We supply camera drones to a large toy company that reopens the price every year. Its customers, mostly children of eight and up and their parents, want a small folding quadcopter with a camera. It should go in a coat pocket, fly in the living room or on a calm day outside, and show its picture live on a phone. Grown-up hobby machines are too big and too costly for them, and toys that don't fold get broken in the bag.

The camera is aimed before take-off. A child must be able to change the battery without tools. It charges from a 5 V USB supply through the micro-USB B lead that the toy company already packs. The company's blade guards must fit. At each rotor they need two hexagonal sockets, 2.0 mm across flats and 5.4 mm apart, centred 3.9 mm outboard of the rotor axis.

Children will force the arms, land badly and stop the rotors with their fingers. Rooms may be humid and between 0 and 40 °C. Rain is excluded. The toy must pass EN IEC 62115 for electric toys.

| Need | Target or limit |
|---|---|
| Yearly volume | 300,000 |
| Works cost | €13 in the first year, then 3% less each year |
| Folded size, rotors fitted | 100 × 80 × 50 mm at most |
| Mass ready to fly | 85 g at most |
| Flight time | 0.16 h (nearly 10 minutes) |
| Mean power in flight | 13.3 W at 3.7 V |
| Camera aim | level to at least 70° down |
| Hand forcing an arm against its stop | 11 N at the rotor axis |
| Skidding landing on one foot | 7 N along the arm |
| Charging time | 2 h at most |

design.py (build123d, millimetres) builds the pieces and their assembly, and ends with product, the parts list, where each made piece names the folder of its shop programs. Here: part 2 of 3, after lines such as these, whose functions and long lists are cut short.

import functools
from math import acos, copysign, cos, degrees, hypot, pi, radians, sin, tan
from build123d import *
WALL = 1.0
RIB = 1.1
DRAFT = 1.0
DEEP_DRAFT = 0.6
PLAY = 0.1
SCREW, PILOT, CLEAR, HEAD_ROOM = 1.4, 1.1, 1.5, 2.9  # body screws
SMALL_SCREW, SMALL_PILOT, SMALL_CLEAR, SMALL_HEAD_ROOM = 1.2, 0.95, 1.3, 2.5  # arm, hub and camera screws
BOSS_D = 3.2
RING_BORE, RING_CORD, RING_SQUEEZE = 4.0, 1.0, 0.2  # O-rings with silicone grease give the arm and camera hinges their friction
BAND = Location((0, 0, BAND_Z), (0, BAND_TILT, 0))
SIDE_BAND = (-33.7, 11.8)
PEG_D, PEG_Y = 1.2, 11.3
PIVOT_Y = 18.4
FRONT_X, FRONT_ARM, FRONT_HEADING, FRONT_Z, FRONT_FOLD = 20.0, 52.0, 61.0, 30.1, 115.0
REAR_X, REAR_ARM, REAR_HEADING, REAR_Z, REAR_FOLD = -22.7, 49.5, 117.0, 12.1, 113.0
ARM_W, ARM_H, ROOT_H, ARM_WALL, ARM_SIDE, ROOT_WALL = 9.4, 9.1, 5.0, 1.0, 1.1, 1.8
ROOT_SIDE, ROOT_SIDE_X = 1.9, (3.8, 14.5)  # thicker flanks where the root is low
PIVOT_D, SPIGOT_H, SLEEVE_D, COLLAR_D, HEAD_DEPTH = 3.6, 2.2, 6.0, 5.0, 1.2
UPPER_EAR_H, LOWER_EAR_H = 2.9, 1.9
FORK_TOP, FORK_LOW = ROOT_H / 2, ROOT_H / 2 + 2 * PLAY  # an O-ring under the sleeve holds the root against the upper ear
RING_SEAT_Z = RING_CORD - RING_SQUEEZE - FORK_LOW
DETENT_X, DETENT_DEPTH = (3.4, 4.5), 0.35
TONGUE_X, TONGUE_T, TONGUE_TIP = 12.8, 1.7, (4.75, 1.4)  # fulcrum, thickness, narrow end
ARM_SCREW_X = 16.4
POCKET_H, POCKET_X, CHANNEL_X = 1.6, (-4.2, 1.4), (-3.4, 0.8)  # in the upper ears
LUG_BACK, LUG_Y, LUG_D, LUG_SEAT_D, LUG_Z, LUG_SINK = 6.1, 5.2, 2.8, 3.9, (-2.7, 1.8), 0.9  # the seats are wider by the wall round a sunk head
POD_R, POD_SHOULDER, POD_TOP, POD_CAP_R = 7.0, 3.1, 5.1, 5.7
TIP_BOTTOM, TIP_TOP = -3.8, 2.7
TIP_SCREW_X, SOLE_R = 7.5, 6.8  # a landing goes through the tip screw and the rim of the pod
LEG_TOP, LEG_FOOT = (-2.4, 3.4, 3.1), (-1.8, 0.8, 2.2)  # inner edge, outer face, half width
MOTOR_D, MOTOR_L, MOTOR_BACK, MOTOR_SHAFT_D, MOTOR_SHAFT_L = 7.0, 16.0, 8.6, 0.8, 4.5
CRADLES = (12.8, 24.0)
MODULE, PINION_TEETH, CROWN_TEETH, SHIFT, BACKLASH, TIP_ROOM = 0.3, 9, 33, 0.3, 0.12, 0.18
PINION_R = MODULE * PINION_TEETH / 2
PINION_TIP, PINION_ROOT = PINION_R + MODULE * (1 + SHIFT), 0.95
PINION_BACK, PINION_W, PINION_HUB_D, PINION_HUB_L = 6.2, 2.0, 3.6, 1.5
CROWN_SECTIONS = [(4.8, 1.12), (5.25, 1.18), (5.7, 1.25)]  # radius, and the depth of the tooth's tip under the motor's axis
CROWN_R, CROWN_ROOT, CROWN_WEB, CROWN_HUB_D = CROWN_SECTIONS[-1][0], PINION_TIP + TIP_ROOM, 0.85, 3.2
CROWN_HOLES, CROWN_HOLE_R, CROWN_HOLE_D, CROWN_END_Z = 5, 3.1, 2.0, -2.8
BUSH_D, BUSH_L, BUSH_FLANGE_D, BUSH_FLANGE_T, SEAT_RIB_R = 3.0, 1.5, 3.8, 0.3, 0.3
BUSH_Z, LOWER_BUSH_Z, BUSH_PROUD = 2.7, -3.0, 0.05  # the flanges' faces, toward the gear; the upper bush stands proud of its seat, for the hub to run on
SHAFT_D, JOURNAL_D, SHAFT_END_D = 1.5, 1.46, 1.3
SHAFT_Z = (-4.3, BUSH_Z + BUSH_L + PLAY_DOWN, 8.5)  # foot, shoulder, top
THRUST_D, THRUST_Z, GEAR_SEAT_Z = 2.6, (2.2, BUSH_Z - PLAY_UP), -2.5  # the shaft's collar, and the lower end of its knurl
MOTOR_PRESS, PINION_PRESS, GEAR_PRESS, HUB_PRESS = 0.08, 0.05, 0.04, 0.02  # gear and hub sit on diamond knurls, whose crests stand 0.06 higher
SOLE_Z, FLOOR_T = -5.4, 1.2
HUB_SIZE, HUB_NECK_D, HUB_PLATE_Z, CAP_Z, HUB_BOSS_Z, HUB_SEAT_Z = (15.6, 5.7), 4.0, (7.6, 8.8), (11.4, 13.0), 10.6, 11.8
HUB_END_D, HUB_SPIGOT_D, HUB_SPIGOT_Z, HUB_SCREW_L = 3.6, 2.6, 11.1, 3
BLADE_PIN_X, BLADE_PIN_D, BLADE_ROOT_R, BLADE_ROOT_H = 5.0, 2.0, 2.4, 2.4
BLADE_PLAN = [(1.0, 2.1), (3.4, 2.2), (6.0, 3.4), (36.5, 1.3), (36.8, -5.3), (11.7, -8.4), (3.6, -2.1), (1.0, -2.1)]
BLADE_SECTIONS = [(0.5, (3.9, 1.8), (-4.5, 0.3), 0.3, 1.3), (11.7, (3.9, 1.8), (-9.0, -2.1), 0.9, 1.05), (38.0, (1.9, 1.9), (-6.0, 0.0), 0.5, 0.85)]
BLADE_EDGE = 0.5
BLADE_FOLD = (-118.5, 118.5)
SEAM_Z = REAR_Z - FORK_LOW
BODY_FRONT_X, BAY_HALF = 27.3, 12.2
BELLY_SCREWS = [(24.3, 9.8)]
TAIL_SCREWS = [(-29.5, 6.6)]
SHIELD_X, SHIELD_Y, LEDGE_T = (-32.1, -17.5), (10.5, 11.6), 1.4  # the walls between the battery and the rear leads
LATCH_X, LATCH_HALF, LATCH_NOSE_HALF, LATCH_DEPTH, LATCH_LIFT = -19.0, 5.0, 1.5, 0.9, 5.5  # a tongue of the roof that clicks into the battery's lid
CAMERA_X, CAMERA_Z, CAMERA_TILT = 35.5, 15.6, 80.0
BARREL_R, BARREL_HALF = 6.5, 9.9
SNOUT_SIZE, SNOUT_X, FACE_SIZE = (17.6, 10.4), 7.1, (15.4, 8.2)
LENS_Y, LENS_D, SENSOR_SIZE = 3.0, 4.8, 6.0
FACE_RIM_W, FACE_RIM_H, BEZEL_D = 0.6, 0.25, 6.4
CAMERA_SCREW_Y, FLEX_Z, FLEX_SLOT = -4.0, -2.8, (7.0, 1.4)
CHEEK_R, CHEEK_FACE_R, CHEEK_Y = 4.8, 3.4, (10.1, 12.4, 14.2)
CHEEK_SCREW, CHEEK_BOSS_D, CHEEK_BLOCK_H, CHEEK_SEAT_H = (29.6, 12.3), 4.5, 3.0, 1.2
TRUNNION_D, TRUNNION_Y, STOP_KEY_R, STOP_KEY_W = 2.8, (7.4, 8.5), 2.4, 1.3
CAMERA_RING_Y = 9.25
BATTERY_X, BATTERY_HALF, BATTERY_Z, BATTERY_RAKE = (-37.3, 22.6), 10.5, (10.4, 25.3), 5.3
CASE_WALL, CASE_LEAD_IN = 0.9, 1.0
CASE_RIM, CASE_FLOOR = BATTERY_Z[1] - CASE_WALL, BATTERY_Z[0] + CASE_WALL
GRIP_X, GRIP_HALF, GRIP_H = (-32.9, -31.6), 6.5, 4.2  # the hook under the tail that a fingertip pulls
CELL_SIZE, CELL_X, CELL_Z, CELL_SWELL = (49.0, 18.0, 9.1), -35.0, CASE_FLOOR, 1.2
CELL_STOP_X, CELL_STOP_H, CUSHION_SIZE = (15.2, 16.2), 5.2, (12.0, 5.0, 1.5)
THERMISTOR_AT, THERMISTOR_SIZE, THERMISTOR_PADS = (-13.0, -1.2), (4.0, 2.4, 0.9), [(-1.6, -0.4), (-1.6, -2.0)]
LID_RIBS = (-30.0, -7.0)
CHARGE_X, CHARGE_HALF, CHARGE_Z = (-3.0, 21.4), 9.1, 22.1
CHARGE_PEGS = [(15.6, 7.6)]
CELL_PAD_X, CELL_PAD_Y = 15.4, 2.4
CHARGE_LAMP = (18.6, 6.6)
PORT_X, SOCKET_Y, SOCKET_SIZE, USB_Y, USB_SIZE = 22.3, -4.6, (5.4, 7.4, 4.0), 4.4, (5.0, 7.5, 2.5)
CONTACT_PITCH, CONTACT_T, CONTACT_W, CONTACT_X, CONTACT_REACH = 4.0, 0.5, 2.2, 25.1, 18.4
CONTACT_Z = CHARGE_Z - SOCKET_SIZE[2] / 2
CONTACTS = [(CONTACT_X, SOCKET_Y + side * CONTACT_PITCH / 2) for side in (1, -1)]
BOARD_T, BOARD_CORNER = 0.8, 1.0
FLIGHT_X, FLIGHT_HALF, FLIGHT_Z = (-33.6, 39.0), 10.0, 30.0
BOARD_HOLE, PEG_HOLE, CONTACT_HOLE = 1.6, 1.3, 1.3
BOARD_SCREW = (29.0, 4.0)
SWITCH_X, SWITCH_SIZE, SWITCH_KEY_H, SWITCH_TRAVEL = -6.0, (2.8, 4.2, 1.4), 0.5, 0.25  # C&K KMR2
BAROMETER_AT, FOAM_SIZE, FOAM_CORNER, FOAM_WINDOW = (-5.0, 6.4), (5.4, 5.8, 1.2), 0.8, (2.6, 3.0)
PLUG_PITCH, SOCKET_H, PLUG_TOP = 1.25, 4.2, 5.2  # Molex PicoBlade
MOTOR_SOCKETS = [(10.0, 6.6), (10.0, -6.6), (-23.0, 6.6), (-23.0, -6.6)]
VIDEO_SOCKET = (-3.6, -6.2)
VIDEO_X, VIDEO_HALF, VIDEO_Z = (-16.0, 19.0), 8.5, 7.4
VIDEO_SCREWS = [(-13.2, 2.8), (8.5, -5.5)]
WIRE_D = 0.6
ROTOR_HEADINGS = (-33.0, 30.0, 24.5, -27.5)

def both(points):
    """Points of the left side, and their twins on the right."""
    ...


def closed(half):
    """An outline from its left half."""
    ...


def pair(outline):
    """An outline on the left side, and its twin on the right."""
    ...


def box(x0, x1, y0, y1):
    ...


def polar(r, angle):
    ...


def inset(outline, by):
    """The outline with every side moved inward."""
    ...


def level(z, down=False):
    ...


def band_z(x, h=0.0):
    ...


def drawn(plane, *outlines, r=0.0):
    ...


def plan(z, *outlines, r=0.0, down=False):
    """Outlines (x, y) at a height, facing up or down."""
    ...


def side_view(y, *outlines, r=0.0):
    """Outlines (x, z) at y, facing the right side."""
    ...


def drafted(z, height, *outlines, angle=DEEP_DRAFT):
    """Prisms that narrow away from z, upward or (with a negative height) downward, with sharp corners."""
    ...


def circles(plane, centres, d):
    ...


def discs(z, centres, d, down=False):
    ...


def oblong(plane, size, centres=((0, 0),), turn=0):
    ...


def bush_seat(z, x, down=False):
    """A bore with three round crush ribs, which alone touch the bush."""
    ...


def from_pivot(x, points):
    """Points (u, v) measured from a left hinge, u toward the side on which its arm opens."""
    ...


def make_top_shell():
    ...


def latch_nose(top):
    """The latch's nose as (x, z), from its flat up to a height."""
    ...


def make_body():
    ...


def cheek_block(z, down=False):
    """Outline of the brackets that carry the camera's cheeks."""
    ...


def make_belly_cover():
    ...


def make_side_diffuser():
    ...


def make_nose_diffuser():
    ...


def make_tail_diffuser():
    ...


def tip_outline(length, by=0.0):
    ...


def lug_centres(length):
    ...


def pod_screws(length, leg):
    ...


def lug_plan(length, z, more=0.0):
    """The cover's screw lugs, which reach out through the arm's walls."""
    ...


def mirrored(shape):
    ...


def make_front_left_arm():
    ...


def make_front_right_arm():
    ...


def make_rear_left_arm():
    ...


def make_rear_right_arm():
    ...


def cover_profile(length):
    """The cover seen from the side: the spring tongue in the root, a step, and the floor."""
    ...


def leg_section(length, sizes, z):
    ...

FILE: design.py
def arm_cover(length, leg):
    low, half = -ARM_H / 2, ARM_W / 2 - ARM_SIDE - 0.15
    inside, seat_z, seat_top = low + ARM_WALL, LUG_Z[0] + 0.4, LOWER_BUSH_Z - BUSH_FLANGE_T
    tongue, rib_h, (tip_x, tip_y) = ARM_W / 2 - ROOT_SIDE - 0.15, FORK_LOW - ROOT_H / 2 + DETENT_DEPTH, TONGUE_TIP
    beside_tongue = [(0, tip_y), (tip_x, tip_y), (tip_x + tongue - tip_y, tongue), (ROOT_SIDE_X[1] + 0.15, tongue), (ROOT_SIDE_X[1] + 0.15, ARM_W), (0, ARM_W)]
    with BuildPart() as saddles:
        extrude(plan(low, *[box(length - back - RIB / 2, length - back + RIB / 2, -half, half) for back in CRADLES]), 2.6)
        extrude(circles(Plane.YZ, [(0, 0)], MOTOR_D - MOTOR_PRESS), length, mode=Mode.SUBTRACT)
    with BuildPart() as p:
        extrude(side_view(half, cover_profile(length)), 2 * half)
        extrude(plan(low, *pair(beside_tongue)), ARM_H, mode=Mode.SUBTRACT)
        extrude(circles(Plane.YZ.offset(length - MOTOR_BACK + 0.2), [(0, 0)], MOTOR_D + PLAY / 2), -MOTOR_L - 0.4, mode=Mode.SUBTRACT)
        # The sole bears on the pod's rim, and its spigot centres it in the pod
        extrude(discs(SOLE_Z, [(length, 0)], 2 * SOLE_R), low - SOLE_Z)
        chamfer(p.edges().group_by(Axis.Z)[0], 0.5)
        extrude(discs(low, [(length, 0)], 2 * (POD_R - ARM_WALL - PLAY)), ARM_WALL)
        extrude(plan(TIP_BOTTOM, tip_outline(length, ARM_WALL + 0.15)), LUG_Z[0] - TIP_BOTTOM)
        with BuildPart():
            extrude(plan(low, tip_outline(length, ARM_WALL + 0.15)), TIP_BOTTOM - low)
            extrude(discs(low, [(length, 0)], 2 * SOLE_R), TIP_BOTTOM - low, mode=Mode.INTERSECT)
        if leg:
            extrude(oblong(level(low), (LUG_SEAT_D + 3, LUG_SEAT_D), [(length + TIP_SCREW_X - 1.5, 0)]), TIP_BOTTOM - low)
        extrude(discs(LOWER_BUSH_Z - PLAY, [(length, 0)], 2 * (CROWN_R + 0.25)), 1, mode=Mode.SUBTRACT)  # room for the gear
        extrude(lug_plan(length, low), ARM_WALL)
        extrude(discs(low, lug_centres(length), LUG_SEAT_D), LUG_Z[0] - low)
        # Detent rib, motor saddles, screw wells and bush seat
        extrude(discs(low + LUG_SINK, pod_screws(length, leg), SMALL_HEAD_ROOM - PLAY, down=True), 2, mode=Mode.SUBTRACT)
        extrude(drawn(Plane.YZ.offset(DETENT_X[0]), [(0, -ROOT_H / 2 - rib_h), (rib_h, -ROOT_H / 2), (-rib_h, -ROOT_H / 2)]), DETENT_X[1] - DETENT_X[0])
        add(saddles.part)
        extrude(discs(low, [(ARM_SCREW_X, 0)], SMALL_HEAD_ROOM + 2), seat_z - low)
        extrude(discs(low, [(ARM_SCREW_X, 0)], SMALL_HEAD_ROOM), HEAD_DEPTH, mode=Mode.SUBTRACT)
        extrude(discs(low, [(ARM_SCREW_X, 0), *pod_screws(length, leg)], SMALL_CLEAR), 3, mode=Mode.SUBTRACT)
        extrude(discs(inside, [(length, 0)], BUSH_D + 2.2), seat_top - inside)
        extrude(bush_seat(seat_top, length, down=True), BUSH_L - BUSH_FLANGE_T + PLAY / 2, mode=Mode.SUBTRACT)
        extrude(discs(seat_top, [(length, 0)], BUSH_D + 0.3, down=True), 0.3, taper=45, mode=Mode.SUBTRACT)
        if leg:
            loft([leg_section(length, LEG_TOP, SOLE_Z), leg_section(length, LEG_FOOT, -FRONT_Z)], ruled=True)
            channel = closed([(length + LEG_TOP[0] - 1, LEG_FOOT[2] - 0.8), (length + LEG_FOOT[1] - WALL, LEG_FOOT[2] - 1.0)])
            add(drafted(-FRONT_Z, FRONT_Z + SOLE_Z, channel), mode=Mode.SUBTRACT)
    return p.part


def make_front_arm_cover():
    return arm_cover(FRONT_ARM, leg=True)


def make_rear_arm_cover():
    return arm_cover(REAR_ARM, leg=False)


# ======================================================================== drive
def pinion_half_angle(r):
    """Half the angle that a pinion's tooth spans at radius r, in degrees."""
    pressure = radians(20)
    involute = lambda a: tan(a) - a
    thickness = MODULE * (pi / 2 + 2 * SHIFT * tan(pressure))
    return degrees(thickness / (2 * PINION_R) + involute(pressure) - involute(acos(min(PINION_R * cos(pressure) / r, 1))))


def make_pinion():
    """Its full round bore is pressed on the motor's shaft; moist, warm and relaxed it holds 7 mN m, twice what the stalled motor gives."""
    root, base, tip = PINION_ROOT, PINION_R * cos(radians(20)), PINION_TIP
    with BuildPart() as p:
        with BuildSketch():
            with BuildLine():
                for k in range(PINION_TEETH):
                    at = lambda r, side, k=k: polar(r, 360 * k / PINION_TEETH + side * pinion_half_angle(r))
                    Line(at(root, -1), at(base, -1))
                    ThreePointArc(at(base, -1), at((base + tip) / 2, -1), at(tip, -1))
                    Line(at(tip, -1), at(tip, 1))
                    ThreePointArc(at(tip, 1), at((base + tip) / 2, 1), at(base, 1))
                    Polyline(at(base, 1), at(root, 1), at(root, -1, k + 1))
            make_face()
        extrude(amount=PINION_W)
        extrude(discs(0, [(0, 0)], PINION_HUB_D, down=True), PINION_HUB_L)
        bore = (MOTOR_SHAFT_D - PINION_PRESS) / 2
        revolve(side_view(0, [(0, -PINION_HUB_L), (bore + 0.15, -PINION_HUB_L), (bore, 0.2 - PINION_HUB_L), (bore, PINION_W), (0, PINION_W)]), Axis.Z, mode=Mode.SUBTRACT)
    return p.part


def crown_tooth(r, tip):
    """Section of a crown tooth at radius r: a rack tooth for the circle of the pinion that rolls there."""
    rolling = r * PINION_TEETH / CROWN_TEETH
    slope = tan(acos(PINION_R * cos(radians(20)) / rolling))
    half = lambda depth: pi * r / CROWN_TEETH - rolling * radians(pinion_half_angle(rolling)) - BACKLASH / 2 + (depth - rolling) * slope
    flank = [(half(tip), -tip), (half(PINION_TIP), -PINION_TIP), (half(PINION_TIP) + 0.03, -CROWN_ROOT)]
    return drawn(Plane.YZ.offset(r), [*flank, *[(-y, z) for y, z in reversed(flank)]])


def make_crown_gear():
    """It is pressed up against the shaft's collar."""
    hub, top, end, back = CROWN_HUB_D / 2, THRUST_Z[0], CROWN_END_Z, -CROWN_ROOT - CROWN_WEB
    bore, rim = (SHAFT_D - GEAR_PRESS) / 2, CROWN_R + 0.03
    with BuildPart() as tooth:
        loft([crown_tooth(*section) for section in CROWN_SECTIONS], ruled=True)
    with BuildPart() as p:
        revolve(side_view(0, [(bore + 0.15, end), (hub, end), (hub + 0.1, back), (rim, back), (rim, -CROWN_ROOT), (hub + 0.1, -CROWN_ROOT), (hub, top), (bore + 0.2, top), (bore, top - 0.3), (bore, end + 0.2)]), Axis.Z)
        extrude(discs(back, [polar(CROWN_HOLE_R, 360 * k / CROWN_HOLES) for k in range(CROWN_HOLES)], CROWN_HOLE_D), CROWN_WEB, mode=Mode.SUBTRACT)
        with PolarLocations(0, CROWN_TEETH):
            add(tooth.part)
    return p.part


def shaft_profile(journal_d=JOURNAL_D):
    """The collar carries the thrust into the upper bush; from there to the hub's shoulder is the bush's length and the end play."""
    (low, step, top), (under, over) = SHAFT_Z, THRUST_Z
    r, end = journal_d / 2, SHAFT_END_D / 2
    gear_seat = [(r, GEAR_SEAT_Z), (SHAFT_D / 2, GEAR_SEAT_Z)] if journal_d < SHAFT_D else []
    collar = [(SHAFT_D / 2, under), (THRUST_D / 2 - 0.1, under), (THRUST_D / 2, under + 0.1), (THRUST_D / 2, over - 0.1), (THRUST_D / 2 - 0.1, over), (r, over)]
    return [(0, low), (end - 0.05, low), (r, low + 0.15), *gear_seat, *collar, (r, step), (end, step), (end, top - 0.3), (end - 0.15, top), (0, top)]


def make_rotor_shaft():
    with BuildPart() as p:
        revolve(side_view(0, shaft_profile()), Axis.Z)
    return p.part


def make_bush():
    """It stands on its flange."""
    with BuildPart() as p:
        extrude(discs(0, [(0, 0)], BUSH_D), BUSH_L)
        chamfer(p.edges().group_by(Axis.Z)[-1], 0.1)
        extrude(discs(0, [(0, 0)], BUSH_FLANGE_D), BUSH_FLANGE_T)
        Hole(SHAFT_D / 2)
    return p.part


def make_motor_can():
    with BuildPart() as p:
        extrude(discs(0, [(0, 0)], MOTOR_D, down=True), MOTOR_L)
        fillet(p.edges().filter_by(GeomType.CIRCLE), 0.3)
        extrude(discs(0, [(0, 0)], 2.4), 0.6)
        extrude(discs(0.6, [(0, 0)], MOTOR_SHAFT_D + 0.04, down=True), MOTOR_L - 1.3, mode=Mode.SUBTRACT)
    return p.part


def make_motor_shaft():
    with BuildPart() as p:
        extrude(discs(MOTOR_SHAFT_L, [(0, 0)], MOTOR_SHAFT_D, down=True), MOTOR_SHAFT_L + MOTOR_L - 2)
        chamfer(p.edges().group_by(Axis.Z)[-1], 0.1)
    return p.part


# ======================================================================== rotor
BLADE_PINS = [(-BLADE_PIN_X, 0), (BLADE_PIN_X, 0)]


def make_hub():
    """It is pressed to the shaft's shoulder while the shaft stands on an anvil, before the arm is closed; its neck then reaches into the pod, down to the bush."""
    low, neck = SHAFT_Z[1], HUB_NECK_D / 2
    with BuildPart() as p:
        extrude(oblong(level(HUB_PLATE_Z[0]), HUB_SIZE), HUB_PLATE_Z[1] - HUB_PLATE_Z[0])
        chamfer(p.edges().group_by(Axis.Z)[0], 0.3)
        revolve(side_view(0, [(0, low), (HUB_END_D / 2, low), (neck - 0.04, POD_TOP + 0.2), (neck, HUB_PLATE_Z[0]), (0, HUB_PLATE_Z[0])]), Axis.Z)
        extrude(discs(HUB_PLATE_Z[1], [(0, 0)], HUB_NECK_D), HUB_BOSS_Z - HUB_PLATE_Z[1])
        extrude(discs(HUB_BOSS_Z, [(0, 0)], HUB_SPIGOT_D), HUB_SPIGOT_Z - HUB_BOSS_Z)  # centres the cap
        extrude(discs(HUB_PLATE_Z[1], BLADE_PINS, BLADE_PIN_D), CAP_Z[0] + 0.7 - HUB_PLATE_Z[1])
        chamfer(p.edges().group_by(Axis.Z)[-1], 0.2)
        extrude(discs(low, [(0, 0)], SHAFT_END_D - HUB_PRESS), SHAFT_Z[2] - low, mode=Mode.SUBTRACT)
        Hole(SMALL_PILOT / 2)
    return p.part


def make_hub_cap():
    with BuildPart() as p:
        extrude(oblong(level(CAP_Z[0]), HUB_SIZE), CAP_Z[1] - CAP_Z[0])
        fillet(p.edges().group_by(Axis.Z)[-1], 0.3)
        extrude(discs(CAP_Z[0], [(0, 0)], HUB_NECK_D + 0.2, down=True), CAP_Z[0] - HUB_BOSS_Z - PLAY)
        extrude(discs(HUB_SPIGOT_Z, [(0, 0)], HUB_SPIGOT_D + PLAY, down=True), 1, mode=Mode.SUBTRACT)
        extrude(discs(CAP_Z[0], BLADE_PINS, BLADE_PIN_D + PLAY), 0.8, mode=Mode.SUBTRACT)
        with Locations((0, 0, CAP_Z[1])):
            CounterBoreHole(SMALL_CLEAR / 2, HEAD_ROOM / 2, CAP_Z[1] - HUB_SEAT_Z)
    return p.part


def camber_line(section, lift=0.0, edge_lift=0.0):
    """Leading edge, middle and trailing edge of a blade section, as (y, z)."""
    _, lead, trail, camber, _ = section
    return [(lead[0], lead[1] + edge_lift), ((lead[0] + trail[0]) / 2, (lead[1] + trail[1]) / 2 + camber + lift), (trail[0], trail[1] + edge_lift)]


def blade_section(section):
    upper, lower = (camber_line(section, way * section[4] / 2, way * BLADE_EDGE / 2) for way in (1, -1))
    with BuildSketch(Plane.YZ.offset(section[0])) as s:
        with BuildLine():
            ThreePointArc(*upper)
            Line(upper[2], lower[2])
            ThreePointArc(*lower[::-1])
            Line(lower[0], upper[0])
        make_face()
    return s.sketch


@functools.cache
def make_anticlockwise_blade():
    """Origin on its pin, x toward the tip, leading edge toward +y."""
    with BuildPart() as p:
        loft([blade_section(section) for section in BLADE_SECTIONS])
        with BuildSketch(level(-4)) as outline:
            Polygon(*BLADE_PLAN[::-1], align=None)
            fillet([v for v in outline.vertices() if v.X > 5], 1.2)
        extrude(amount=8, mode=Mode.INTERSECT)
        extrude(discs(0, [(0, 0)], 2 * BLADE_ROOT_R), BLADE_ROOT_H)
        extrude(oblong(level(BLADE_ROOT_H / 2), (2 * BLADE_ROOT_R + 1.9, 2 * BLADE_ROOT_R - 0.2), [(1.05, 0)]), BLADE_ROOT_H / 2)
        Hole(BLADE_PIN_D / 2 + PLAY)
    return p.part


def make_clockwise_blade():
    return mirrored(make_anticlockwise_blade())


# ======================================================================== camera: origin on its axis, x along the lens
def stop_key(angle=0.0):
    """The key on a cheek's pin as (x, z), turned back from upright."""
    outline = box(-STOP_KEY_W / 2, STOP_KEY_W / 2, 0, STOP_KEY_R)
    return [(v.X, v.Y) for v in (Vector(p).rotate(Axis.Z, angle) for p in outline)]


def barrel(by, way):
    """The front (way 1) or back (way -1) half of the camera's barrel."""
    with BuildPart() as p:
        extrude(circles(Plane.XZ, [(0, 0)], 2 * (BARREL_R - by)), BARREL_HALF + 1, both=True)
        extrude(drawn(Plane((0, 0, 0), (0, 1, 0), (way, 0, 0)), box(by - BARREL_HALF, BARREL_HALF - by, -BARREL_R - 1, BARREL_R + 1)), BARREL_R + 1, taper=DEEP_DRAFT, mode=Mode.INTERSECT)
        if not by:
            fillet([e for e in p.edges() if e.geom_type != GeomType.LINE], 0.4)
    return p.part


def trunnion_pads(way):
    """Thicker end walls round the bores."""
    half = RING_BORE / 2 + RING_CORD + 0.9
    with BuildPart() as p:
        for span in ((TRUNNION_Y[0] - PLAY, BARREL_HALF), (-BARREL_HALF, PLAY - TRUNNION_Y[0])):
            extrude(drawn(Plane((way * BARREL_R, 0, 0), (0, 1, 0), (-way, 0, 0)), box(*span, -half, half)), BARREL_R, taper=DEEP_DRAFT)
    return p.part


def trunnion_holes(beyond=1.0):
    """Bores that squeeze the O-rings, and behind them those for the cheeks' pins with the sector in which their keys travel."""
    ends = [stop_key(), stop_key(CAMERA_TILT)]
    seat, outer = RING_BORE / 2 + RING_CORD - RING_SQUEEZE, BARREL_HALF + beyond
    section = [(0, TRUNNION_Y[1]), (seat, TRUNNION_Y[1]), (seat, BARREL_HALF - 0.25), (seat + 0.25, BARREL_HALF), (seat + 0.25, outer), (0, outer)]
    with BuildPart() as p:
        for outline in pair(section):
            revolve(plan(0, outline), Axis.Y)
        for y in (TRUNNION_Y[1], 0.3 - TRUNNION_Y[0]):
            with BuildSketch(Plane.XZ.offset(-y)):
                Circle(STOP_KEY_R + 2 * PLAY)
                Polygon((0, 0), ends[0][1], tuple(Vector(ends[0][2]) * 2 - Vector(ends[0][1])), tuple(Vector(ends[1][3]) * 2 - Vector(ends[1][0])), ends[1][0], align=None, mode=Mode.INTERSECT)
                Circle(TRUNNION_D / 2 + PLAY)
            extrude(amount=TRUNNION_Y[1] - TRUNNION_Y[0] + 0.3)
    return p.part

def make_camera_front():
    face_x = SNOUT_X - WALL
    with BuildPart() as p:
        extrude(oblong(Plane.YZ, SNOUT_SIZE), SNOUT_X, taper=DRAFT)
        fillet(p.edges().group_by(Axis.X)[-1], 0.5)
        add(barrel(0, 1))
        extrude(oblong(Plane.YZ.offset(face_x), FACE_SIZE), WALL, mode=Mode.SUBTRACT)
        # Room, module seat and screw boss
        with BuildPart(mode=Mode.SUBTRACT):
            add(barrel(WALL, 1))
            extrude(oblong(Plane.YZ, [size - 2 * WALL for size in SNOUT_SIZE]), face_x, taper=DRAFT)
            split(bisect_by=Plane.YZ.offset(face_x - WALL), keep=Keep.BOTTOM)
            add(trunnion_pads(1), mode=Mode.SUBTRACT)
        extrude(drawn(Plane.YZ.offset(face_x - WALL), box(LENS_Y - SENSOR_SIZE / 2 - 1.3, LENS_Y - SENSOR_SIZE / 2 - PLAY, -3, 3)), -2)
        loft([circles(Plane.YZ.offset(x), [(CAMERA_SCREW_Y, 0)], d) for x, d in ((0, BOSS_D), (face_x - WALL, BOSS_D + 0.2))], ruled=True)
        extrude(circles(Plane.YZ, [(CAMERA_SCREW_Y, 0)], SMALL_PILOT), 3.8, mode=Mode.SUBTRACT)
        extrude(circles(Plane.YZ, [(LENS_Y, 0)], LENS_D + 0.2), SNOUT_X, mode=Mode.SUBTRACT)
        add(trunnion_holes(), mode=Mode.SUBTRACT)
    return p.part


def make_camera_back():
    inner = BARREL_R - WALL
    with BuildPart() as p:
        add(barrel(0, -1))
        with BuildPart(mode=Mode.SUBTRACT):
            add(barrel(WALL, -1))
            add(trunnion_pads(-1), mode=Mode.SUBTRACT)
        # Locating lips, screw well and the slot for the flex
        lip = [(0.7, inner - 1.05), (0.7, inner - 0.15), (0, inner - 0.15), (0, inner + 0.3), (-2.0, inner), (-3.6, inner - 1.1)]
        extrude(side_view(6.0, *pair(lip)), 12)
        loft([circles(Plane.YZ.offset(x), [(CAMERA_SCREW_Y, 0)], d) for x, d in ((-inner - 0.3, SMALL_HEAD_ROOM + 2.3), (0, SMALL_HEAD_ROOM + 2))], ruled=True)
        loft([circles(Plane.YZ.offset(x), [(CAMERA_SCREW_Y, 0)], d) for x, d in ((-BARREL_R, SMALL_HEAD_ROOM + 0.3), (-WALL, SMALL_HEAD_ROOM + 0.1))], ruled=True, mode=Mode.SUBTRACT)
        extrude(circles(Plane.YZ, [(CAMERA_SCREW_Y, 0)], SMALL_CLEAR), -2, mode=Mode.SUBTRACT)
        extrude(oblong(Plane.YZ.offset(-3.8), FLEX_SLOT, [(LENS_Y, FLEX_Z)]), -3, mode=Mode.SUBTRACT)
        add(trunnion_holes(), mode=Mode.SUBTRACT)
    return p.part


def make_faceplate():
    with BuildPart() as p:
        extrude(oblong(level(0), [size - 2 * PLAY for size in FACE_SIZE]), WALL + FACE_RIM_H)
        chamfer(p.edges().group_by(Axis.Z)[-1], 0.2)
        # A raised rim round the field, and a bezel round the lens
        extrude(oblong(level(WALL), [size - 2 * (PLAY + FACE_RIM_W) for size in FACE_SIZE]), FACE_RIM_H, mode=Mode.SUBTRACT)
        extrude(discs(WALL, [(LENS_Y, 0)], BEZEL_D), FACE_RIM_H)
        with Locations((LENS_Y, 0, WALL + FACE_RIM_H)):
            CounterSinkHole(LENS_D / 2 + 0.05, BEZEL_D / 2 - 0.35, WALL + FACE_RIM_H, 90)
    return p.part


def make_camera_module():
    """Its front face lies at z = 0, the lens toward +z."""
    with BuildPart() as p:
        Box(SENSOR_SIZE, SENSOR_SIZE, 3.2, align=(Align.CENTER, Align.CENTER, Align.MAX))
        extrude(discs(0, [(0, 0)], LENS_D), 1.6)
        extrude(discs(1.0, [(0, 0)], LENS_D - 1.2), 1, mode=Mode.SUBTRACT)
    return p.part


def make_lens():
    with BuildPart() as p:
        with BuildSketch(Plane.XZ):
            with BuildLine():
                Polyline((0, 1.9), (0, 1.0), (LENS_D / 2 - 0.6, 1.0), (LENS_D / 2 - 0.6, 1.4))
                RadiusArc((0, 1.9), (LENS_D / 2 - 0.6, 1.4), 3.5)
            make_face()
        revolve(axis=Axis.Z)
    return p.part


@functools.cache
def make_left_cheek():
    """Drawn where it stands on the aircraft."""
    inner, rim, outer = CHEEK_Y
    pin, seat = TRUNNION_Y[0] - 0.2, TRUNNION_Y[1] + 2 * PLAY
    section = [(0, pin), (TRUNNION_D / 2 - 0.2, pin), (TRUNNION_D / 2, pin + 0.2), (TRUNNION_D / 2, seat), (RING_BORE / 2, seat), (RING_BORE / 2, inner),
               (CHEEK_R, inner), (CHEEK_R, rim), (CHEEK_FACE_R, outer - 0.1), (0, outer)]
    with BuildPart() as p:
        revolve(plan(CAMERA_Z, [(CAMERA_X + r, y) for r, y in section]), Axis((CAMERA_X, 0, CAMERA_Z), (0, 1, 0)))
        extrude(side_view(seat, [(CAMERA_X + x, CAMERA_Z + z) for x, z in stop_key()]), seat - pin - 0.2)
        extrude(plan(CAMERA_Z, box(BODY_FRONT_X, CHEEK_SCREW[0] + CHEEK_BOSS_D / 2 + PLAY, 0, outer + 1), down=True), CHEEK_R, mode=Mode.SUBTRACT)
        extrude(cheek_block(CAMERA_Z), CHEEK_BLOCK_H)
        extrude(oblong(level(CAMERA_Z - CHEEK_R), (4.8, 1.4), [(CAMERA_X + 0.3, inner + 1.85)]), CHEEK_R + 2, taper=DEEP_DRAFT, mode=Mode.SUBTRACT)  # cored from below
        extrude(plan(CAMERA_Z, box(BODY_FRONT_X, BODY_FRONT_X + 1.2, pin, CHEEK_SCREW[1])), CHEEK_BLOCK_H)  # a foot on the bulkhead takes side knocks
        split(bisect_by=Plane.XZ, keep=Keep.BOTTOM)
        with Locations((*CHEEK_SCREW, CAMERA_Z + CHEEK_BLOCK_H)):
            CounterBoreHole(SMALL_CLEAR / 2, SMALL_HEAD_ROOM / 2, CHEEK_BLOCK_H - CHEEK_SEAT_H, CHEEK_BLOCK_H)
    return p.part


def make_right_cheek():
    return mirrored(make_left_cheek())


def make_o_ring():
    with BuildPart() as p:
        Torus((RING_BORE + RING_CORD) / 2, RING_CORD / 2)
    return p.part


# ======================================================================== battery module, drawn where it sits but for its tail face
def battery_plan(by=0.0, tail=BATTERY_X[0]):
    """The case from above; its front corners are bevelled, to find the bay."""
    return inset(closed([(tail, BATTERY_HALF), (BATTERY_X[1] - 1.5 * CASE_LEAD_IN, BATTERY_HALF), (BATTERY_X[1], BATTERY_HALF - CASE_LEAD_IN)]), by)


def battery_form(by, r):
    """The tray's outer form, or with a wall taken off, its room; the tail is raked like the body's, and the nose is bevelled underneath."""
    low, front = BATTERY_Z[0] + by, BATTERY_X[1] - by / 2
    foot = battery_plan(by + (CASE_RIM - low) * tan(radians(DEEP_DRAFT)), BATTERY_X[0] + (CASE_RIM - low) * tan(radians(BATTERY_RAKE)))
    with BuildPart() as p:
        loft([plan(CASE_RIM, battery_plan(by), r=r), plan(low, foot, r=r)], ruled=True)
        extrude(side_view(BATTERY_HALF, [(front - 1.5 * CASE_LEAD_IN, low), (front, low), (front, low + CASE_LEAD_IN)]), 2 * BATTERY_HALF, mode=Mode.SUBTRACT)
    return p.part


def port_notches(more=0.0):
    return [box(BATTERY_X[1] - CASE_WALL - 0.3, BATTERY_X[1] + 1, y - size[1] / 2 - more, y + size[1] / 2 + more) for y, size in ((SOCKET_Y, SOCKET_SIZE), (USB_Y, USB_SIZE))]


def make_battery_tray():
    low, side = BATTERY_Z[0], BATTERY_HALF - CASE_WALL / 2
    back, front = GRIP_X
    with BuildPart() as p:
        add(battery_form(0, 0.8))
        add(battery_form(CASE_WALL, 0.3), mode=Mode.SUBTRACT)
        # The flat wall that stops the cell, with the posts of the charge board at its ends
        extrude(plan(CASE_FLOOR, box(*CELL_STOP_X, -side, side)), CELL_STOP_H, taper=DEEP_DRAFT)
        x, y = CHARGE_PEGS[0]
        extrude(plan(CASE_FLOOR, *pair(box(x - 0.72, x + 0.72, y - 1.0, side))), CHARGE_Z - CASE_FLOOR, taper=0.5)
        extrude(discs(CHARGE_Z, both(CHARGE_PEGS), PEG_D), BOARD_T + 1)
        # Notches for the two sockets
        for outline, size in zip(port_notches(0.2), (SOCKET_SIZE, USB_SIZE)):
            extrude(plan(CASE_RIM, outline, down=True), CASE_RIM - CHARGE_Z + size[2] + PLAY, taper=DEEP_DRAFT, mode=Mode.SUBTRACT)
        # Finger hook with three gussets
        extrude(plan(low, box(back, front, -GRIP_HALF, GRIP_HALF), r=0.3, down=True), GRIP_H, taper=DRAFT)
        for y in (1.5 - GRIP_HALF, 0, GRIP_HALF - 1.5):
            extrude(side_view(y + CASE_WALL / 2, [(back - 2.2, low), (back + 0.3, low), (back + 0.3, low - 3.0)]), CASE_WALL)
    return p.part


def make_battery_lid():
    top, front, reach = BATTERY_Z[1], BATTERY_X[1], LATCH_NOSE_HALF + 0.5
    groove = [(x + PLAY / 2, z) for x, z in latch_nose(top)[2:]]
    groove += [(x - 3 * PLAY, z) for x, z in latch_nose(top)[:2]]
    with BuildPart() as p:
        extrude(plan(CASE_RIM, battery_plan(), r=0.8), CASE_WALL)
        chamfer(p.edges().group_by(Axis.Z)[-1], 0.3)
        extrude(side_view(BATTERY_HALF, [(front - 1.5 * CASE_LEAD_IN, top), (front, top), (front, top - 0.6)]), 2 * BATTERY_HALF, mode=Mode.SUBTRACT)
        # Lip, tongues that close the notches, tubes that hold the board down, ribs over the cell
        with BuildPart():
            extrude(plan(CASE_RIM, battery_plan(CASE_WALL + PLAY), r=0.3, down=True), 0.6)
            extrude(plan(CASE_RIM, battery_plan(2 * CASE_WALL + PLAY), down=True), 0.6, mode=Mode.SUBTRACT)
        extrude(plan(CASE_RIM, *[[(min(x, front), y) for x, y in outline] for outline in port_notches()], down=True), CASE_RIM - CHARGE_Z - BOARD_T - PLAY)
        extrude(discs(CASE_RIM, both(CHARGE_PEGS), PEG_D + 2, down=True), CASE_RIM - CHARGE_Z - BOARD_T)
        extrude(discs(CASE_RIM - 0.3, both(CHARGE_PEGS), PEG_D + 0.1, down=True), 3, mode=Mode.SUBTRACT)
        extrude(plan(CASE_RIM, *[box(x - 0.6, x + 0.6, -6, 6) for x in LID_RIBS], down=True), CASE_RIM - CELL_Z - CELL_SIZE[2] - CELL_SWELL, taper=DEEP_DRAFT)
        # Blind groove for the latch, and the hole over the charging lamp
        extrude(plan(CASE_RIM, inset(box(groove[2][0], groove[1][0], -reach, reach), -CASE_WALL), down=True), LATCH_DEPTH)
        extrude(side_view(reach, groove), 2 * reach, mode=Mode.SUBTRACT)
        extrude(discs(CASE_RIM, [CHARGE_LAMP], 1.5), CASE_WALL, mode=Mode.SUBTRACT)
    return p.part


def make_cell_cushion():
    """Foam between the cell and its stop; it takes up the cell's length, and the blow of a crash."""
    with BuildPart() as p:
        extrude(plan(0, centred(CUSHION_SIZE), r=FOAM_CORNER), CUSHION_SIZE[2])
    return p.part


def make_thermistor():
    """A coated bead, taped to the cell well away from the charger."""
    with BuildPart() as p:
        extrude(oblong(level(0), THERMISTOR_SIZE[:2]), THERMISTOR_SIZE[2])
        fillet(p.edges().group_by(Axis.Z)[-1], 0.4)
    return p.part


def make_cell():
    with BuildPart() as p:
        Box(*CELL_SIZE, align=(Align.MIN, Align.CENTER, Align.MIN))
        fillet(p.edges().filter_by(Axis.X), 1.2)
    return p.part


def charge_outline():
    return box(*CHARGE_X, -CHARGE_HALF, CHARGE_HALF)


def make_charge_board():
    with BuildPart() as p:
        extrude(plan(0, charge_outline(), r=BOARD_CORNER), BOARD_T)
        extrude(discs(0, both(CHARGE_PEGS), PEG_HOLE), BOARD_T, mode=Mode.SUBTRACT)
    return p.part


def make_battery_socket():
    """It hangs under its board: origin in the middle of its top front edge. Behind each flared mouth two springs pinch the blade."""
    with BuildPart() as p:
        Box(*SOCKET_SIZE, align=(Align.MAX, Align.CENTER, Align.MAX))
        with Locations(*[(0, side * CONTACT_PITCH / 2, -SOCKET_SIZE[2] / 2) for side in (1, -1)]):
            Box(9.4, CONTACT_T + 0.5, CONTACT_W + 0.8, mode=Mode.SUBTRACT)
        for y in (CONTACT_PITCH / 2, -CONTACT_PITCH / 2):
            mouth = [(x, y + reach) for x, reach in closed([(-0.4, CONTACT_T / 2 + 0.25), (0, CONTACT_T / 2 + 0.65)])]
            extrude(plan(-SOCKET_SIZE[2] / 2, mouth), CONTACT_W / 2 + 0.4, both=True, mode=Mode.SUBTRACT)
            extrude(discs(-SOCKET_SIZE[2] / 2, [(-1.8, y + side * (CONTACT_T / 2 + 0.48)) for side in (1, -1)], 1.0), CONTACT_W / 2 + 0.4, both=True)
    return p.part


def make_usb_socket():
    """Micro-USB B receptacle; its mouth is the standard's 6.9 x 1.85."""
    with BuildPart() as p:
        Box(*USB_SIZE, align=(Align.MAX, Align.CENTER, Align.MAX))
        chamfer(p.edges().filter_by(Axis.X).group_by(Axis.Z)[-1], 0.5)
        with Locations((0, 0, -USB_SIZE[2] / 2)):
            Box(7.0, 6.9, 1.85, mode=Mode.SUBTRACT)
        with Locations((-2.3, 0, -USB_SIZE[2] / 2 - 0.3)):
            Box(3.0, 5.0, 0.6)
    return p.part


def contact_outline():
    """The blade in the flat, as (x, z) on the aircraft."""
    back, front, low, high = CONTACT_X - CONTACT_W / 2, CONTACT_X + CONTACT_W / 2, CONTACT_Z - CONTACT_W / 2, CONTACT_Z + CONTACT_W / 2
    top = FLIGHT_Z + BOARD_T + 0.8
    return [(CONTACT_REACH, low + 0.5), (CONTACT_REACH + 0.9, low), (front, low), (front, FLIGHT_Z), (CONTACT_X + 0.5, FLIGHT_Z), (CONTACT_X + 0.5, top), (CONTACT_X - 0.5, top),
            (CONTACT_X - 0.5, FLIGHT_Z), (back, FLIGHT_Z), (back, high), (CONTACT_REACH + 0.9, high), (CONTACT_REACH, high - 0.5)]


def make_contact_blade():
    with BuildPart() as p:
        extrude(plan(0, contact_outline(), r=0.25), CONTACT_T)
    return p.part


# ======================================================================== electronics
def flight_outline():
    return box(*FLIGHT_X, -FLIGHT_HALF, FLIGHT_HALF)


FLIGHT_HOLES = [*both(TAIL_SCREWS), BOARD_SCREW]


def make_flight_board():
    with BuildPart() as p:
        extrude(plan(0, flight_outline(), r=BOARD_CORNER), BOARD_T)
        extrude(discs(0, FLIGHT_HOLES, BOARD_HOLE), BOARD_T, mode=Mode.SUBTRACT)
        extrude(discs(0, CONTACTS, CONTACT_HOLE), BOARD_T, mode=Mode.SUBTRACT)
    return p.part


def make_power_switch():
    with BuildPart() as p:
        Box(*SWITCH_SIZE, align=(Align.CENTER, Align.CENTER, Align.MIN))
        extrude(discs(SWITCH_SIZE[2], [(0, 0)], 1.56, down=True), 0.5 + SWITCH_TRAVEL, mode=Mode.SUBTRACT)
    return p.part


def make_switch_plunger():
    with BuildPart() as p:
        extrude(discs(SWITCH_SIZE[2] - 0.5, [(0, 0)], 1.5), 0.5 + SWITCH_KEY_H)
    return p.part


def centred(size):
    return box(-size[0] / 2, size[0] / 2, -size[1] / 2, size[1] / 2)


def make_foam_cover():
    """Open-cell foam that keeps draughts and light off the barometer."""
    with BuildPart() as p:
        extrude(plan(0, centred(FOAM_SIZE), r=FOAM_CORNER), FOAM_SIZE[2])
    return p.part


def make_foam_frame():
    with BuildPart() as p:
        add(make_foam_cover())
        extrude(plan(0, centred(FOAM_WINDOW), r=FOAM_CORNER / 2), FOAM_SIZE[2], mode=Mode.SUBTRACT)
    return p.part


def plug_outline(poles, more=0.0):
    """A plug with its key rib."""
    half = (poles - 1) * PLUG_PITCH / 2 + 1.0 + more
    return [(-half, -1.0 - more), (half, -1.0 - more), (half, 0.7 + more), (0.5 + more, 0.7 + more), (0.5 + more, 1.1 + more), (-0.5 - more, 1.1 + more), (-0.5 - more, 0.7 + more), (-half, 0.7 + more)]


def make_socket(poles):
    with BuildPart() as p:
        Box((poles - 1) * PLUG_PITCH + 3.0, 3.2, SOCKET_H, align=(Align.CENTER, Align.CENTER, Align.MIN))
        extrude(plan(1.3, plug_outline(poles, -0.01)), SOCKET_H, mode=Mode.SUBTRACT)
    return p.part


def make_plug(poles):
    with BuildPart() as p:
        extrude(plan(1.3, plug_outline(poles)), PLUG_TOP - 1.3)
        with Locations((0, 0, PLUG_TOP)):
            Box((poles - 1) * PLUG_PITCH + 3.0, 2.4, 0.6, align=(Align.CENTER, Align.CENTER, Align.MAX))
    return p.part


def make_video_board():
    """Wi-Fi camera unit: board, shield can, flex socket, processor, memory and chip antenna."""
    with BuildPart() as p:
        extrude(plan(0, box(*VIDEO_X, -VIDEO_HALF, VIDEO_HALF), r=BOARD_CORNER), BOARD_T)
        extrude(discs(0, VIDEO_SCREWS, BOARD_HOLE), BOARD_T, mode=Mode.SUBTRACT)
        for outline, height in ((box(-10.5, 1.0, -6.0, 6.0), 1.8), (box(15.0, 18.6, LENS_Y - 4.5, LENS_Y + 4.5), 1.2), (box(5.0, 10.0, 0.5, 5.5), 1.5), (box(-15.4, -13.4, -6.5, 0.5), 1.2)):
            extrude(plan(BOARD_T, outline), height)
        extrude(plan(0, box(-2.0, 6.0, -4.0, 4.0), down=True), 0.9)
    return p.part


def make_screw(d, length):
    """Pan-head tapping screw with a cross recess; the thread that it forms in the plastic locks it."""
    head, high, point = 0.95 * d, 0.83 * d, 0.8 * d
    with BuildPart() as p:
        revolve(side_view(0, [(0, -length), (0.1 * d, -length), (d / 2, point - length), (d / 2, 0), (head, 0), (head, 0.58 * high), (0.7 * head, high), (0, high)]), Axis.Z)
        with BuildSketch(level(high, down=True)):
            Rectangle(d, 0.25 * d)
            Rectangle(0.25 * d, d)
        extrude(amount=high / 2, taper=8, mode=Mode.SUBTRACT)
    return p.part


# ======================================================================== places
# Front left, front right, rear left, rear right. Front left and rear right turn clockwise, the other two against them, so that their torques cancel.
CORNERS = ("front left", "front right", "rear left", "rear right")
SIDES = (1, -1, 1, -1)
HANDS = (-1, 1, 1, -1)
# The crown gear lies under the pinion, so a rotor takes the motor of the other hand, seen from the shaft's end. Each motor's plus and minus lead, by its hand:
MOTOR_LEADS = {-1: {1: "red", -1: "blue"}, 1: {1: "white", -1: "black"}}
LENGTHS = (FRONT_ARM, FRONT_ARM, REAR_ARM, REAR_ARM)
HEADINGS = (FRONT_HEADING, -FRONT_HEADING, REAR_HEADING, -REAR_HEADING)
ARMS = [Location((x, side * PIVOT_Y, z), (0, 0, heading)) for x, z, side, heading in zip((FRONT_X, FRONT_X, REAR_X, REAR_X), (FRONT_Z, FRONT_Z, REAR_Z, REAR_Z), SIDES, HEADINGS)]
PODS = [arm * Pos(length, 0, 0) for arm, length in zip(ARMS, LENGTHS)]
MOTORS = [pod * Location((-MOTOR_BACK, 0, 0), (0, 90, 0)) for pod in PODS]
HUBS = [pod * Rot(0, 0, rotor - arm) for pod, rotor, arm in zip(PODS, ROTOR_HEADINGS, HEADINGS)]
BLADES = [[hub * Rot(0, 0, turn) * Pos(BLADE_PIN_X, 0, HUB_PLATE_Z[1] + PLAY) for turn in (0, 180)] for hub in HUBS]
CAMERA = Pos(CAMERA_X, 0, CAMERA_Z)
FORWARD = Location(Plane.YZ)
UPWARD = Rot(180, 0, 0)
BOARD_TOP = FLIGHT_Z + BOARD_T
SOCKETS = [Location((x, y, BOARD_TOP), (0, 0, side * 90)) for (x, y), side in zip(MOTOR_SOCKETS, SIDES)]
UP, DOWN = [0, 0, 1], [0, 0, -1]
SHELLS = [f"{corner.capitalize()} arm-1" for corner in CORNERS]
COVERS = ["Front arm cover-1", "Front arm cover-2", "Rear arm cover-1", "Rear arm cover-2"]
BLADE_COPIES = [[f"{hand} blade-{first + k}" for k in (0, 1)] for hand, first in (("Clockwise", 1), ("Anticlockwise", 1), ("Anticlockwise", 3), ("Clockwise", 3))]
FOLDS = (FRONT_FOLD, FRONT_FOLD, REAR_FOLD, REAR_FOLD)
BEHIND_SHIELD = SHIELD_Y[1] + WIRE_D / 2
GEAR_RATIO = CROWN_TEETH / PINION_TEETH
PARKING = ((23, 73, -112), (26, 73, -112), (22.5, -115, 70), (19.5, -115, 70))  # rotor and both blades, laid along the arm for folding


def point(place, x=0.0, y=0.0, z=0.0):
    return [round(v, 3) for v in (place * Pos(x, y, z)).position]


def way(place, x, y, z):
    return [round(v, 4) for v in ((place * Pos(x, y, z)).position - place.position).normalized()]


def copies(name, *numbers):
    return [f"{name}-{n}" for n in numbers]


def put(names, source=None, travel=15):
    return {"put": names if isinstance(names, list) else [names], **({"from": source, "travel": travel} if source else {})}


def parked(k):
    return dict(zip((f"{CORNERS[k]} rotor", f"{CORNERS[k]} blade 1", f"{CORNERS[k]} blade 2"), PARKING[k]))


def arm_screws(k):
    return copies("Arm screw", 3 * k + 1, 3 * k + 2, 3 * k + 3) + copies("Tip screw", k + 1) * (k < 2)


def corner_bodies(k):
    corner, n = CORNERS[k], k + 1
    return {f"{corner} arm": [SHELLS[k], COVERS[k], f"Motor can-{n}", *copies("Bush", 2 * n - 1, 2 * n), *arm_screws(k)],
            f"{corner} motor": [f"Motor shaft-{n}", f"Pinion-{n}"],
            f"{corner} rotor": [f"{name}-{n}" for name in ("Rotor shaft", "Crown gear", "Hub", "Hub cap", "Hub screw")],
            **{f"{corner} blade {b + 1}": [BLADE_COPIES[k][b]] for b in (0, 1)}}


def corner_joins(k):
    n = k + 1
    return [[f"Pinion-{n}", f"Motor shaft-{n}", "press"], [f"Crown gear-{n}", f"Rotor shaft-{n}", "press"], [f"Hub-{n}", f"Rotor shaft-{n}", "press"],
            [f"Bush-{2 * n - 1}", SHELLS[k], "press"], [f"Bush-{2 * n}", COVERS[k], "press"], [f"Motor can-{n}", SHELLS[k], "press"],
            [f"Motor socket-{n}", "Flight board-1", "solder"]]


def corner_joints(k):
    corner, hand = CORNERS[k], HANDS[k]
    first = {**parked(k + 2), f"{CORNERS[k + 2]} fold": REAR_FOLD} if k < 2 else {}
    hinge = lambda name, on, moves, at, axis, **more: {"name": f"{corner} {name}", "type": "hinge", "on": on, "moves": f"{corner} {moves}", "at": at, "axis": axis, **more}
    return [hinge("fold", "frame", "arm", point(ARMS[k]), [0, 0, -hand], range=[0, FOLDS[k]], after={**parked(k), **first}, holds_by=[COVERS[k], ear_of(k)], lifted=True),
            hinge("rotor", f"{corner} arm", "rotor", point(PODS[k], z=0), [0, 0, hand]),
            hinge("motor", f"{corner} arm", "motor", point(MOTORS[k]), way(ARMS[k], -hand, 0, 0)),
            *[hinge(f"blade {b + 1}", f"{corner} rotor", f"blade {b + 1}", point(BLADES[k][b], z=BLADE_ROOT_H / 2), [0, 0, hand], range=list(BLADE_FOLD)) for b in (0, 1)]]


def ear_of(k):
    return "Body-1" if k < 2 else "Belly cover-1"


def corner_order(k):
    corner, n = CORNERS[k], k + 1
    return [{"group": f"{corner} motor", "steps": [put([f"Motor can-{n}", f"Motor shaft-{n}"]), put(f"Pinion-{n}", way(ARMS[k], 1, 0, 0), 6)]},
            {"group": f"{corner} gear", "steps": [put(f"Rotor shaft-{n}"), put(f"Crown gear-{n}", DOWN, 10)]},
            {"group": f"{corner} cover", "steps": [put(COVERS[k]), put(f"Bush-{2 * n}", UP, 6)]},
            {"group": f"{corner} arm", "steps": [put(SHELLS[k]), put(f"Bush-{2 * n - 1}", DOWN), put(f"@{corner} motor", DOWN), put(f"@{corner} gear", DOWN), put(f"Hub-{n}", UP, 8),
                                                 put(f"@{corner} cover", DOWN), put(arm_screws(k), DOWN, 8), put(BLADE_COPIES[k], UP, 8), put(f"Hub cap-{n}", UP, 8), put(f"Hub screw-{n}", UP, 8)]}]


def motor_lead(k, pole):
    """From the motor's cap along the arm, up into the ear, round the hinge post, into the body and down into its plug.
    The way is longest when the arm is open; folding gives back 6.5 mm, which bows under the top shell or, at the rear, behind the belly's shield."""
    arm, flank, side, corner = ARMS[k], -HANDS[k], SIDES[k], CORNERS[k]
    z = pole * 0.33
    in_ear = FORK_TOP + POCKET_H / 2 + z
    in_arm = [((LENGTHS[k] - MOTOR_BACK - MOTOR_L, flank * 1.2, pole * 1.0), (-1, 0, 0)), ((ARM_SCREW_X, flank * 2.2, z), (-1, 0, 0)), ((6.6, flank * (1.7 + z), 0.1), (-1, 0, 0)),
              ((3.2 + z, flank * 2.5, 0.2), (-1, flank * 0.6, 0.3)), ((1.9 + pole * 0.35, flank * 3.0, 1.7), (-0.5, 0, 0.9)), ((0.2, flank * 3.3, in_ear), (-1, flank * 0.12, 0.22))]
    x, y = MOTOR_SOCKETS[k][0], abs(MOTOR_SOCKETS[k][1]) - pole * PLUG_PITCH / 2
    top = BOARD_TOP + PLUG_TOP
    pivot_x, ear_z = (FRONT_X, FRONT_Z) if k < 2 else (REAR_X, REAR_Z)
    in_body = [((*from_pivot(pivot_x, [(-1.7, -5.1 if k < 2 else -4.4)])[0], ear_z + in_ear), (0.1 if k < 2 else -0.2, -1, 0))]
    if k >= 2:
        rise = REAR_X + 0.6 - pole * 0.4
        in_body += [((REAR_X - 0.6 + pole * 0.3, BEHIND_SHIELD + 0.1, ear_z + in_ear + 0.5), (-0.8, -0.15, 0.5)), ((REAR_X - 2.5 + pole * 0.4, BEHIND_SHIELD, 21.0), (0, 0, 1)), ((rise - 0.4, BEHIND_SHIELD - 0.05, 26.6), (0.4, -0.1, 1)),
                    ((rise + 1.4, 11.0, BOARD_TOP), (0.3, -0.2, 1)), ((x + 4.2, y + 0.6, top - 0.2), (0, -0.35, 1))]
    in_body += [((x + 2.0, y, top + 2.0), (-1, 0, 0)), ((x, y, top), (0, 0, -1))]
    colour = MOTOR_LEADS[-HANDS[k]][pole]
    return {"d": WIRE_D, "finish": f"{colour} plastic", "through": [*[[f"{corner} arm", point(arm, *at), way(arm, *to)] for at, to in in_arm],
                                                                   *[["frame", [at[0], side * at[1], at[2]], [to[0], side * to[1], to[2]]] for at, to in in_body]]}


def video_lead(pole, colour):
    """From the video board along the belly's flank, up behind the right shield, and over the flight board to its plug."""
    start, rise, low = VIDEO_X[0] + 5 + pole * 0.75, SHIELD_X[1] - 1.6 + pole * 0.7, VIDEO_Z + BOARD_T + WIRE_D / 2
    x, y, top = VIDEO_SOCKET[0], VIDEO_SOCKET[1] - pole * PLUG_PITCH, BOARD_TOP + PLUG_TOP
    path = [((start, 0.5 - VIDEO_HALF, low), (0, -1, 0)), ((SHIELD_X[1] + 2.2, -BEHIND_SHIELD - 0.15, low - 0.4 + pole * 0.65), (-1, 0, 0)), ((rise, -BEHIND_SHIELD - 0.05, 11.6), (0, 0, 1)),
            ((rise, 0.05 - BEHIND_SHIELD, 26.6), (0, 0, 1)), ((rise + 1.2, -10.9, BOARD_TOP), (0.5, 0.3, 1)), ((-12.0, y - 1.2, top - 1.6), (1, 0.25, 0.35)), ((x - 2.0, y, top + 2.0), (1, 0, 0)), ((x, y, top), (0, 0, -1))]
    return {"d": WIRE_D, "finish": f"{colour} plastic", "through": [["frame", list(at), list(to)] for at, to in path]}


def cell_lead(y, colour):
    return {"d": 0.9, "finish": f"{colour} plastic", "through": [["battery", [CELL_X + CELL_SIZE[0], y, CELL_Z + CELL_STOP_H + 0.9], [0.7, 0, 0.7]], ["battery", [CELL_PAD_X, y, CHARGE_Z], UP]]}


def thermistor_lead(x, y):
    z = CELL_Z + CELL_SIZE[2] + THERMISTOR_SIZE[2] / 2
    return {"d": 0.35, "finish": "black plastic", "through": [["battery", [THERMISTOR_AT[0] + THERMISTOR_SIZE[0] / 2 - 0.3, (y + THERMISTOR_AT[1]) / 2, z], [1, 0, 0]], ["battery", [x - 1.4, y, z], [1, 0, 0]], ["battery", [x, y, CHARGE_Z], UP]]}


def camera_flex():
    """From the module through the bulkhead, over a loop that gives the length for tilting, and under the battery to the video board."""
    in_camera = [((2.1, 0), (-1, 0, 0)), ((-5.6, FLEX_Z), (-1, 0, 0.1))]
    in_body = [((24.9, 18.3), (-1, 0, 0.35)), ((23.2, 16.6), (0, 0, -1)), ((23.2, 11.6), (0, 0, -1)), ((21.4, 9.3), (-1, 0, -0.3)), ((VIDEO_X[1] - 0.4, VIDEO_Z + BOARD_T + 0.6), (-1, 0, 0))]
    return {"d": 0.15, "finish": "#c47a1e plastic", "through": [*[["camera", point(CAMERA, x, LENS_Y, z), list(to)] for (x, z), to in in_camera], *[["frame", [x, LENS_Y, z], list(to)] for (x, z), to in in_body]]}


def made(name, material, finish):
    return {name: {"folder": name.lower().replace(" ", "_"), "material": material, "finish": finish}}


def bought(name, what, material, finish, grams):
    return {name: {"bought": what, "material": material, "finish": finish, "grams": grams}}


if __name__ == "__main__":
    front_cover, rear_cover, side_diffuser = make_front_arm_cover(), make_rear_arm_cover(), make_side_diffuser()
    can, motor_shaft, pinion, crown, shaft, bush = make_motor_can(), make_motor_shaft(), make_pinion(), make_crown_gear(), make_rotor_shaft(), make_bush()
    hub, cap, clockwise, anticlockwise = make_hub(), make_hub_cap(), make_clockwise_blade(), make_anticlockwise_blade()
    ring, contact, motor_socket, motor_plug = make_o_ring(), make_contact_blade(), make_socket(2), make_plug(2)
    hub_screw, small_screw, short_screw, body_screw, tail_screw = make_screw(SMALL_SCREW, HUB_SCREW_L), make_screw(SMALL_SCREW, 4), make_screw(SCREW, 4), make_screw(SCREW, 6), make_screw(SCREW, 8)
    assembly = Compound(children=[
        Location() * make_body(),  # Body-1
        Location() * make_top_shell(),  # Top shell-1
        Location() * make_belly_cover(),  # Belly cover-1
        *[BAND * Location((sum(SIDE_BAND) / 2, 0, 0), (0, 0, turn)) * side_diffuser for turn in (0, 180)],  # Side diffuser
        BAND * make_nose_diffuser(),  # Nose diffuser-1
        BAND * make_tail_diffuser(),  # Tail diffuser-1
        ARMS[0] * make_front_left_arm(),  # Front left arm-1
        ARMS[1] * make_front_right_arm(),  # Front right arm-1
        ARMS[2] * make_rear_left_arm(),  # Rear left arm-1
        ARMS[3] * make_rear_right_arm(),  # Rear right arm-1
        *[arm * front_cover for arm in ARMS[:2]],  # Front arm cover
        *[arm * rear_cover for arm in ARMS[2:]],  # Rear arm cover
        *[arm * Pos(x, y, z) * UPWARD * small_screw for arm, length in zip(ARMS, LENGTHS) for x, y, z in (*[(*at, LUG_SINK - ARM_H / 2) for at in lug_centres(length)], (ARM_SCREW_X, 0, HEAD_DEPTH - ARM_H / 2))],  # Arm screw

        *[pod * Pos(TIP_SCREW_X, 0, LUG_SINK - ARM_H / 2) * UPWARD * small_screw for pod in PODS[:2]],  # Tip screw
        *[motor * can for motor in MOTORS],  # Motor can
        *[motor * motor_shaft for motor in MOTORS],  # Motor shaft
        *[motor * Pos(0, 0, MOTOR_BACK - PINION_BACK) * pinion for motor in MOTORS],  # Pinion
        *[pod * crown for pod in PODS],  # Crown gear
        *[pod * shaft for pod in PODS],  # Rotor shaft
        *[pod * seat * bush for pod in PODS for seat in (Pos(0, 0, BUSH_Z), Pos(0, 0, LOWER_BUSH_Z) * UPWARD)],  # Bush
        *[place * hub for place in HUBS],  # Hub
        *[place * cap for place in HUBS],  # Hub cap
        *[place * Pos(0, 0, HUB_SEAT_Z) * hub_screw for place in HUBS],  # Hub screw
        *[place * clockwise for place in BLADES[0] + BLADES[3]],  # Clockwise blade
        *[place * anticlockwise for place in BLADES[1] + BLADES[2]],  # Anticlockwise blade
        CAMERA * make_camera_front(),  # Camera front-1
        CAMERA * make_camera_back(),  # Camera back-1
        CAMERA * Pos(SNOUT_X - WALL, 0, 0) * FORWARD * make_faceplate(),  # Faceplate-1
        CAMERA * Pos(SNOUT_X - 2 * WALL, LENS_Y, 0) * FORWARD * make_camera_module(),  # Camera module-1
        CAMERA * Pos(SNOUT_X - 2 * WALL, LENS_Y, 0) * FORWARD * make_lens(),  # Lens-1
        CAMERA * Location((-WALL, CAMERA_SCREW_Y, 0), (0, -90, 0)) * small_screw,  # Camera screw-1
        Location() * make_left_cheek(),  # Left cheek-1
        Location() * make_right_cheek(),  # Right cheek-1
        *[CAMERA * Location((0, side * CAMERA_RING_Y, 0), (90, 0, 0)) * ring for side in (1, -1)],  # Camera ring
        *[arm * Pos(0, 0, (RING_SEAT_Z - FORK_LOW) / 2) * ring for arm in ARMS],  # Hinge ring
        *[Pos(x, y, CAMERA_Z + CHEEK_SEAT_H) * small_screw for x, y in both([CHEEK_SCREW])],  # Cheek screw
        Pos(0, 0, FLIGHT_Z) * make_flight_board(),  # Flight board-1
        Pos(SWITCH_X, 0, BOARD_TOP) * make_power_switch(),  # Power switch-1
        Pos(SWITCH_X, 0, BOARD_TOP) * make_switch_plunger(),  # Switch plunger-1
        Pos(*BAROMETER_AT, BOARD_TOP) * make_foam_frame(),  # Foam frame-1
        Pos(*BAROMETER_AT, BOARD_TOP + FOAM_SIZE[2]) * make_foam_cover(),  # Foam cover-1
        *[place * motor_socket for place in SOCKETS],  # Motor socket
        *[place * motor_plug for place in SOCKETS],  # Motor plug
        Location((*VIDEO_SOCKET, BOARD_TOP), (0, 0, -90)) * make_socket(3),  # Video socket-1
        Location((*VIDEO_SOCKET, BOARD_TOP), (0, 0, -90)) * make_plug(3),  # Video plug-1
        *[Location((0, y + CONTACT_T / 2, 0), (90, 0, 0)) * contact for _, y in CONTACTS],  # Contact blade
        Pos(0, 0, VIDEO_Z) * make_video_board(),  # Video board-1
        *[Pos(x, y, z + BOARD_T) * short_screw for x, y, z in ((*BOARD_SCREW, FLIGHT_Z), *[(*at, VIDEO_Z) for at in VIDEO_SCREWS])],  # Board screw
        *[arm * Pos(0, 0, HEAD_DEPTH - FORK_LOW - LOWER_EAR_H) * UPWARD * body_screw for arm in ARMS],  # Hinge screw
        *[Pos(x, y, SEAM_Z - WALL) * UPWARD * body_screw for x, y in both(BELLY_SCREWS)],  # Belly screw
        *[Pos(x, y, band_z(x) - WALL - 0.2) * UPWARD * tail_screw for x, y in both(TAIL_SCREWS)],  # Tail screw
        Location() * make_battery_tray(),  # Battery tray-1
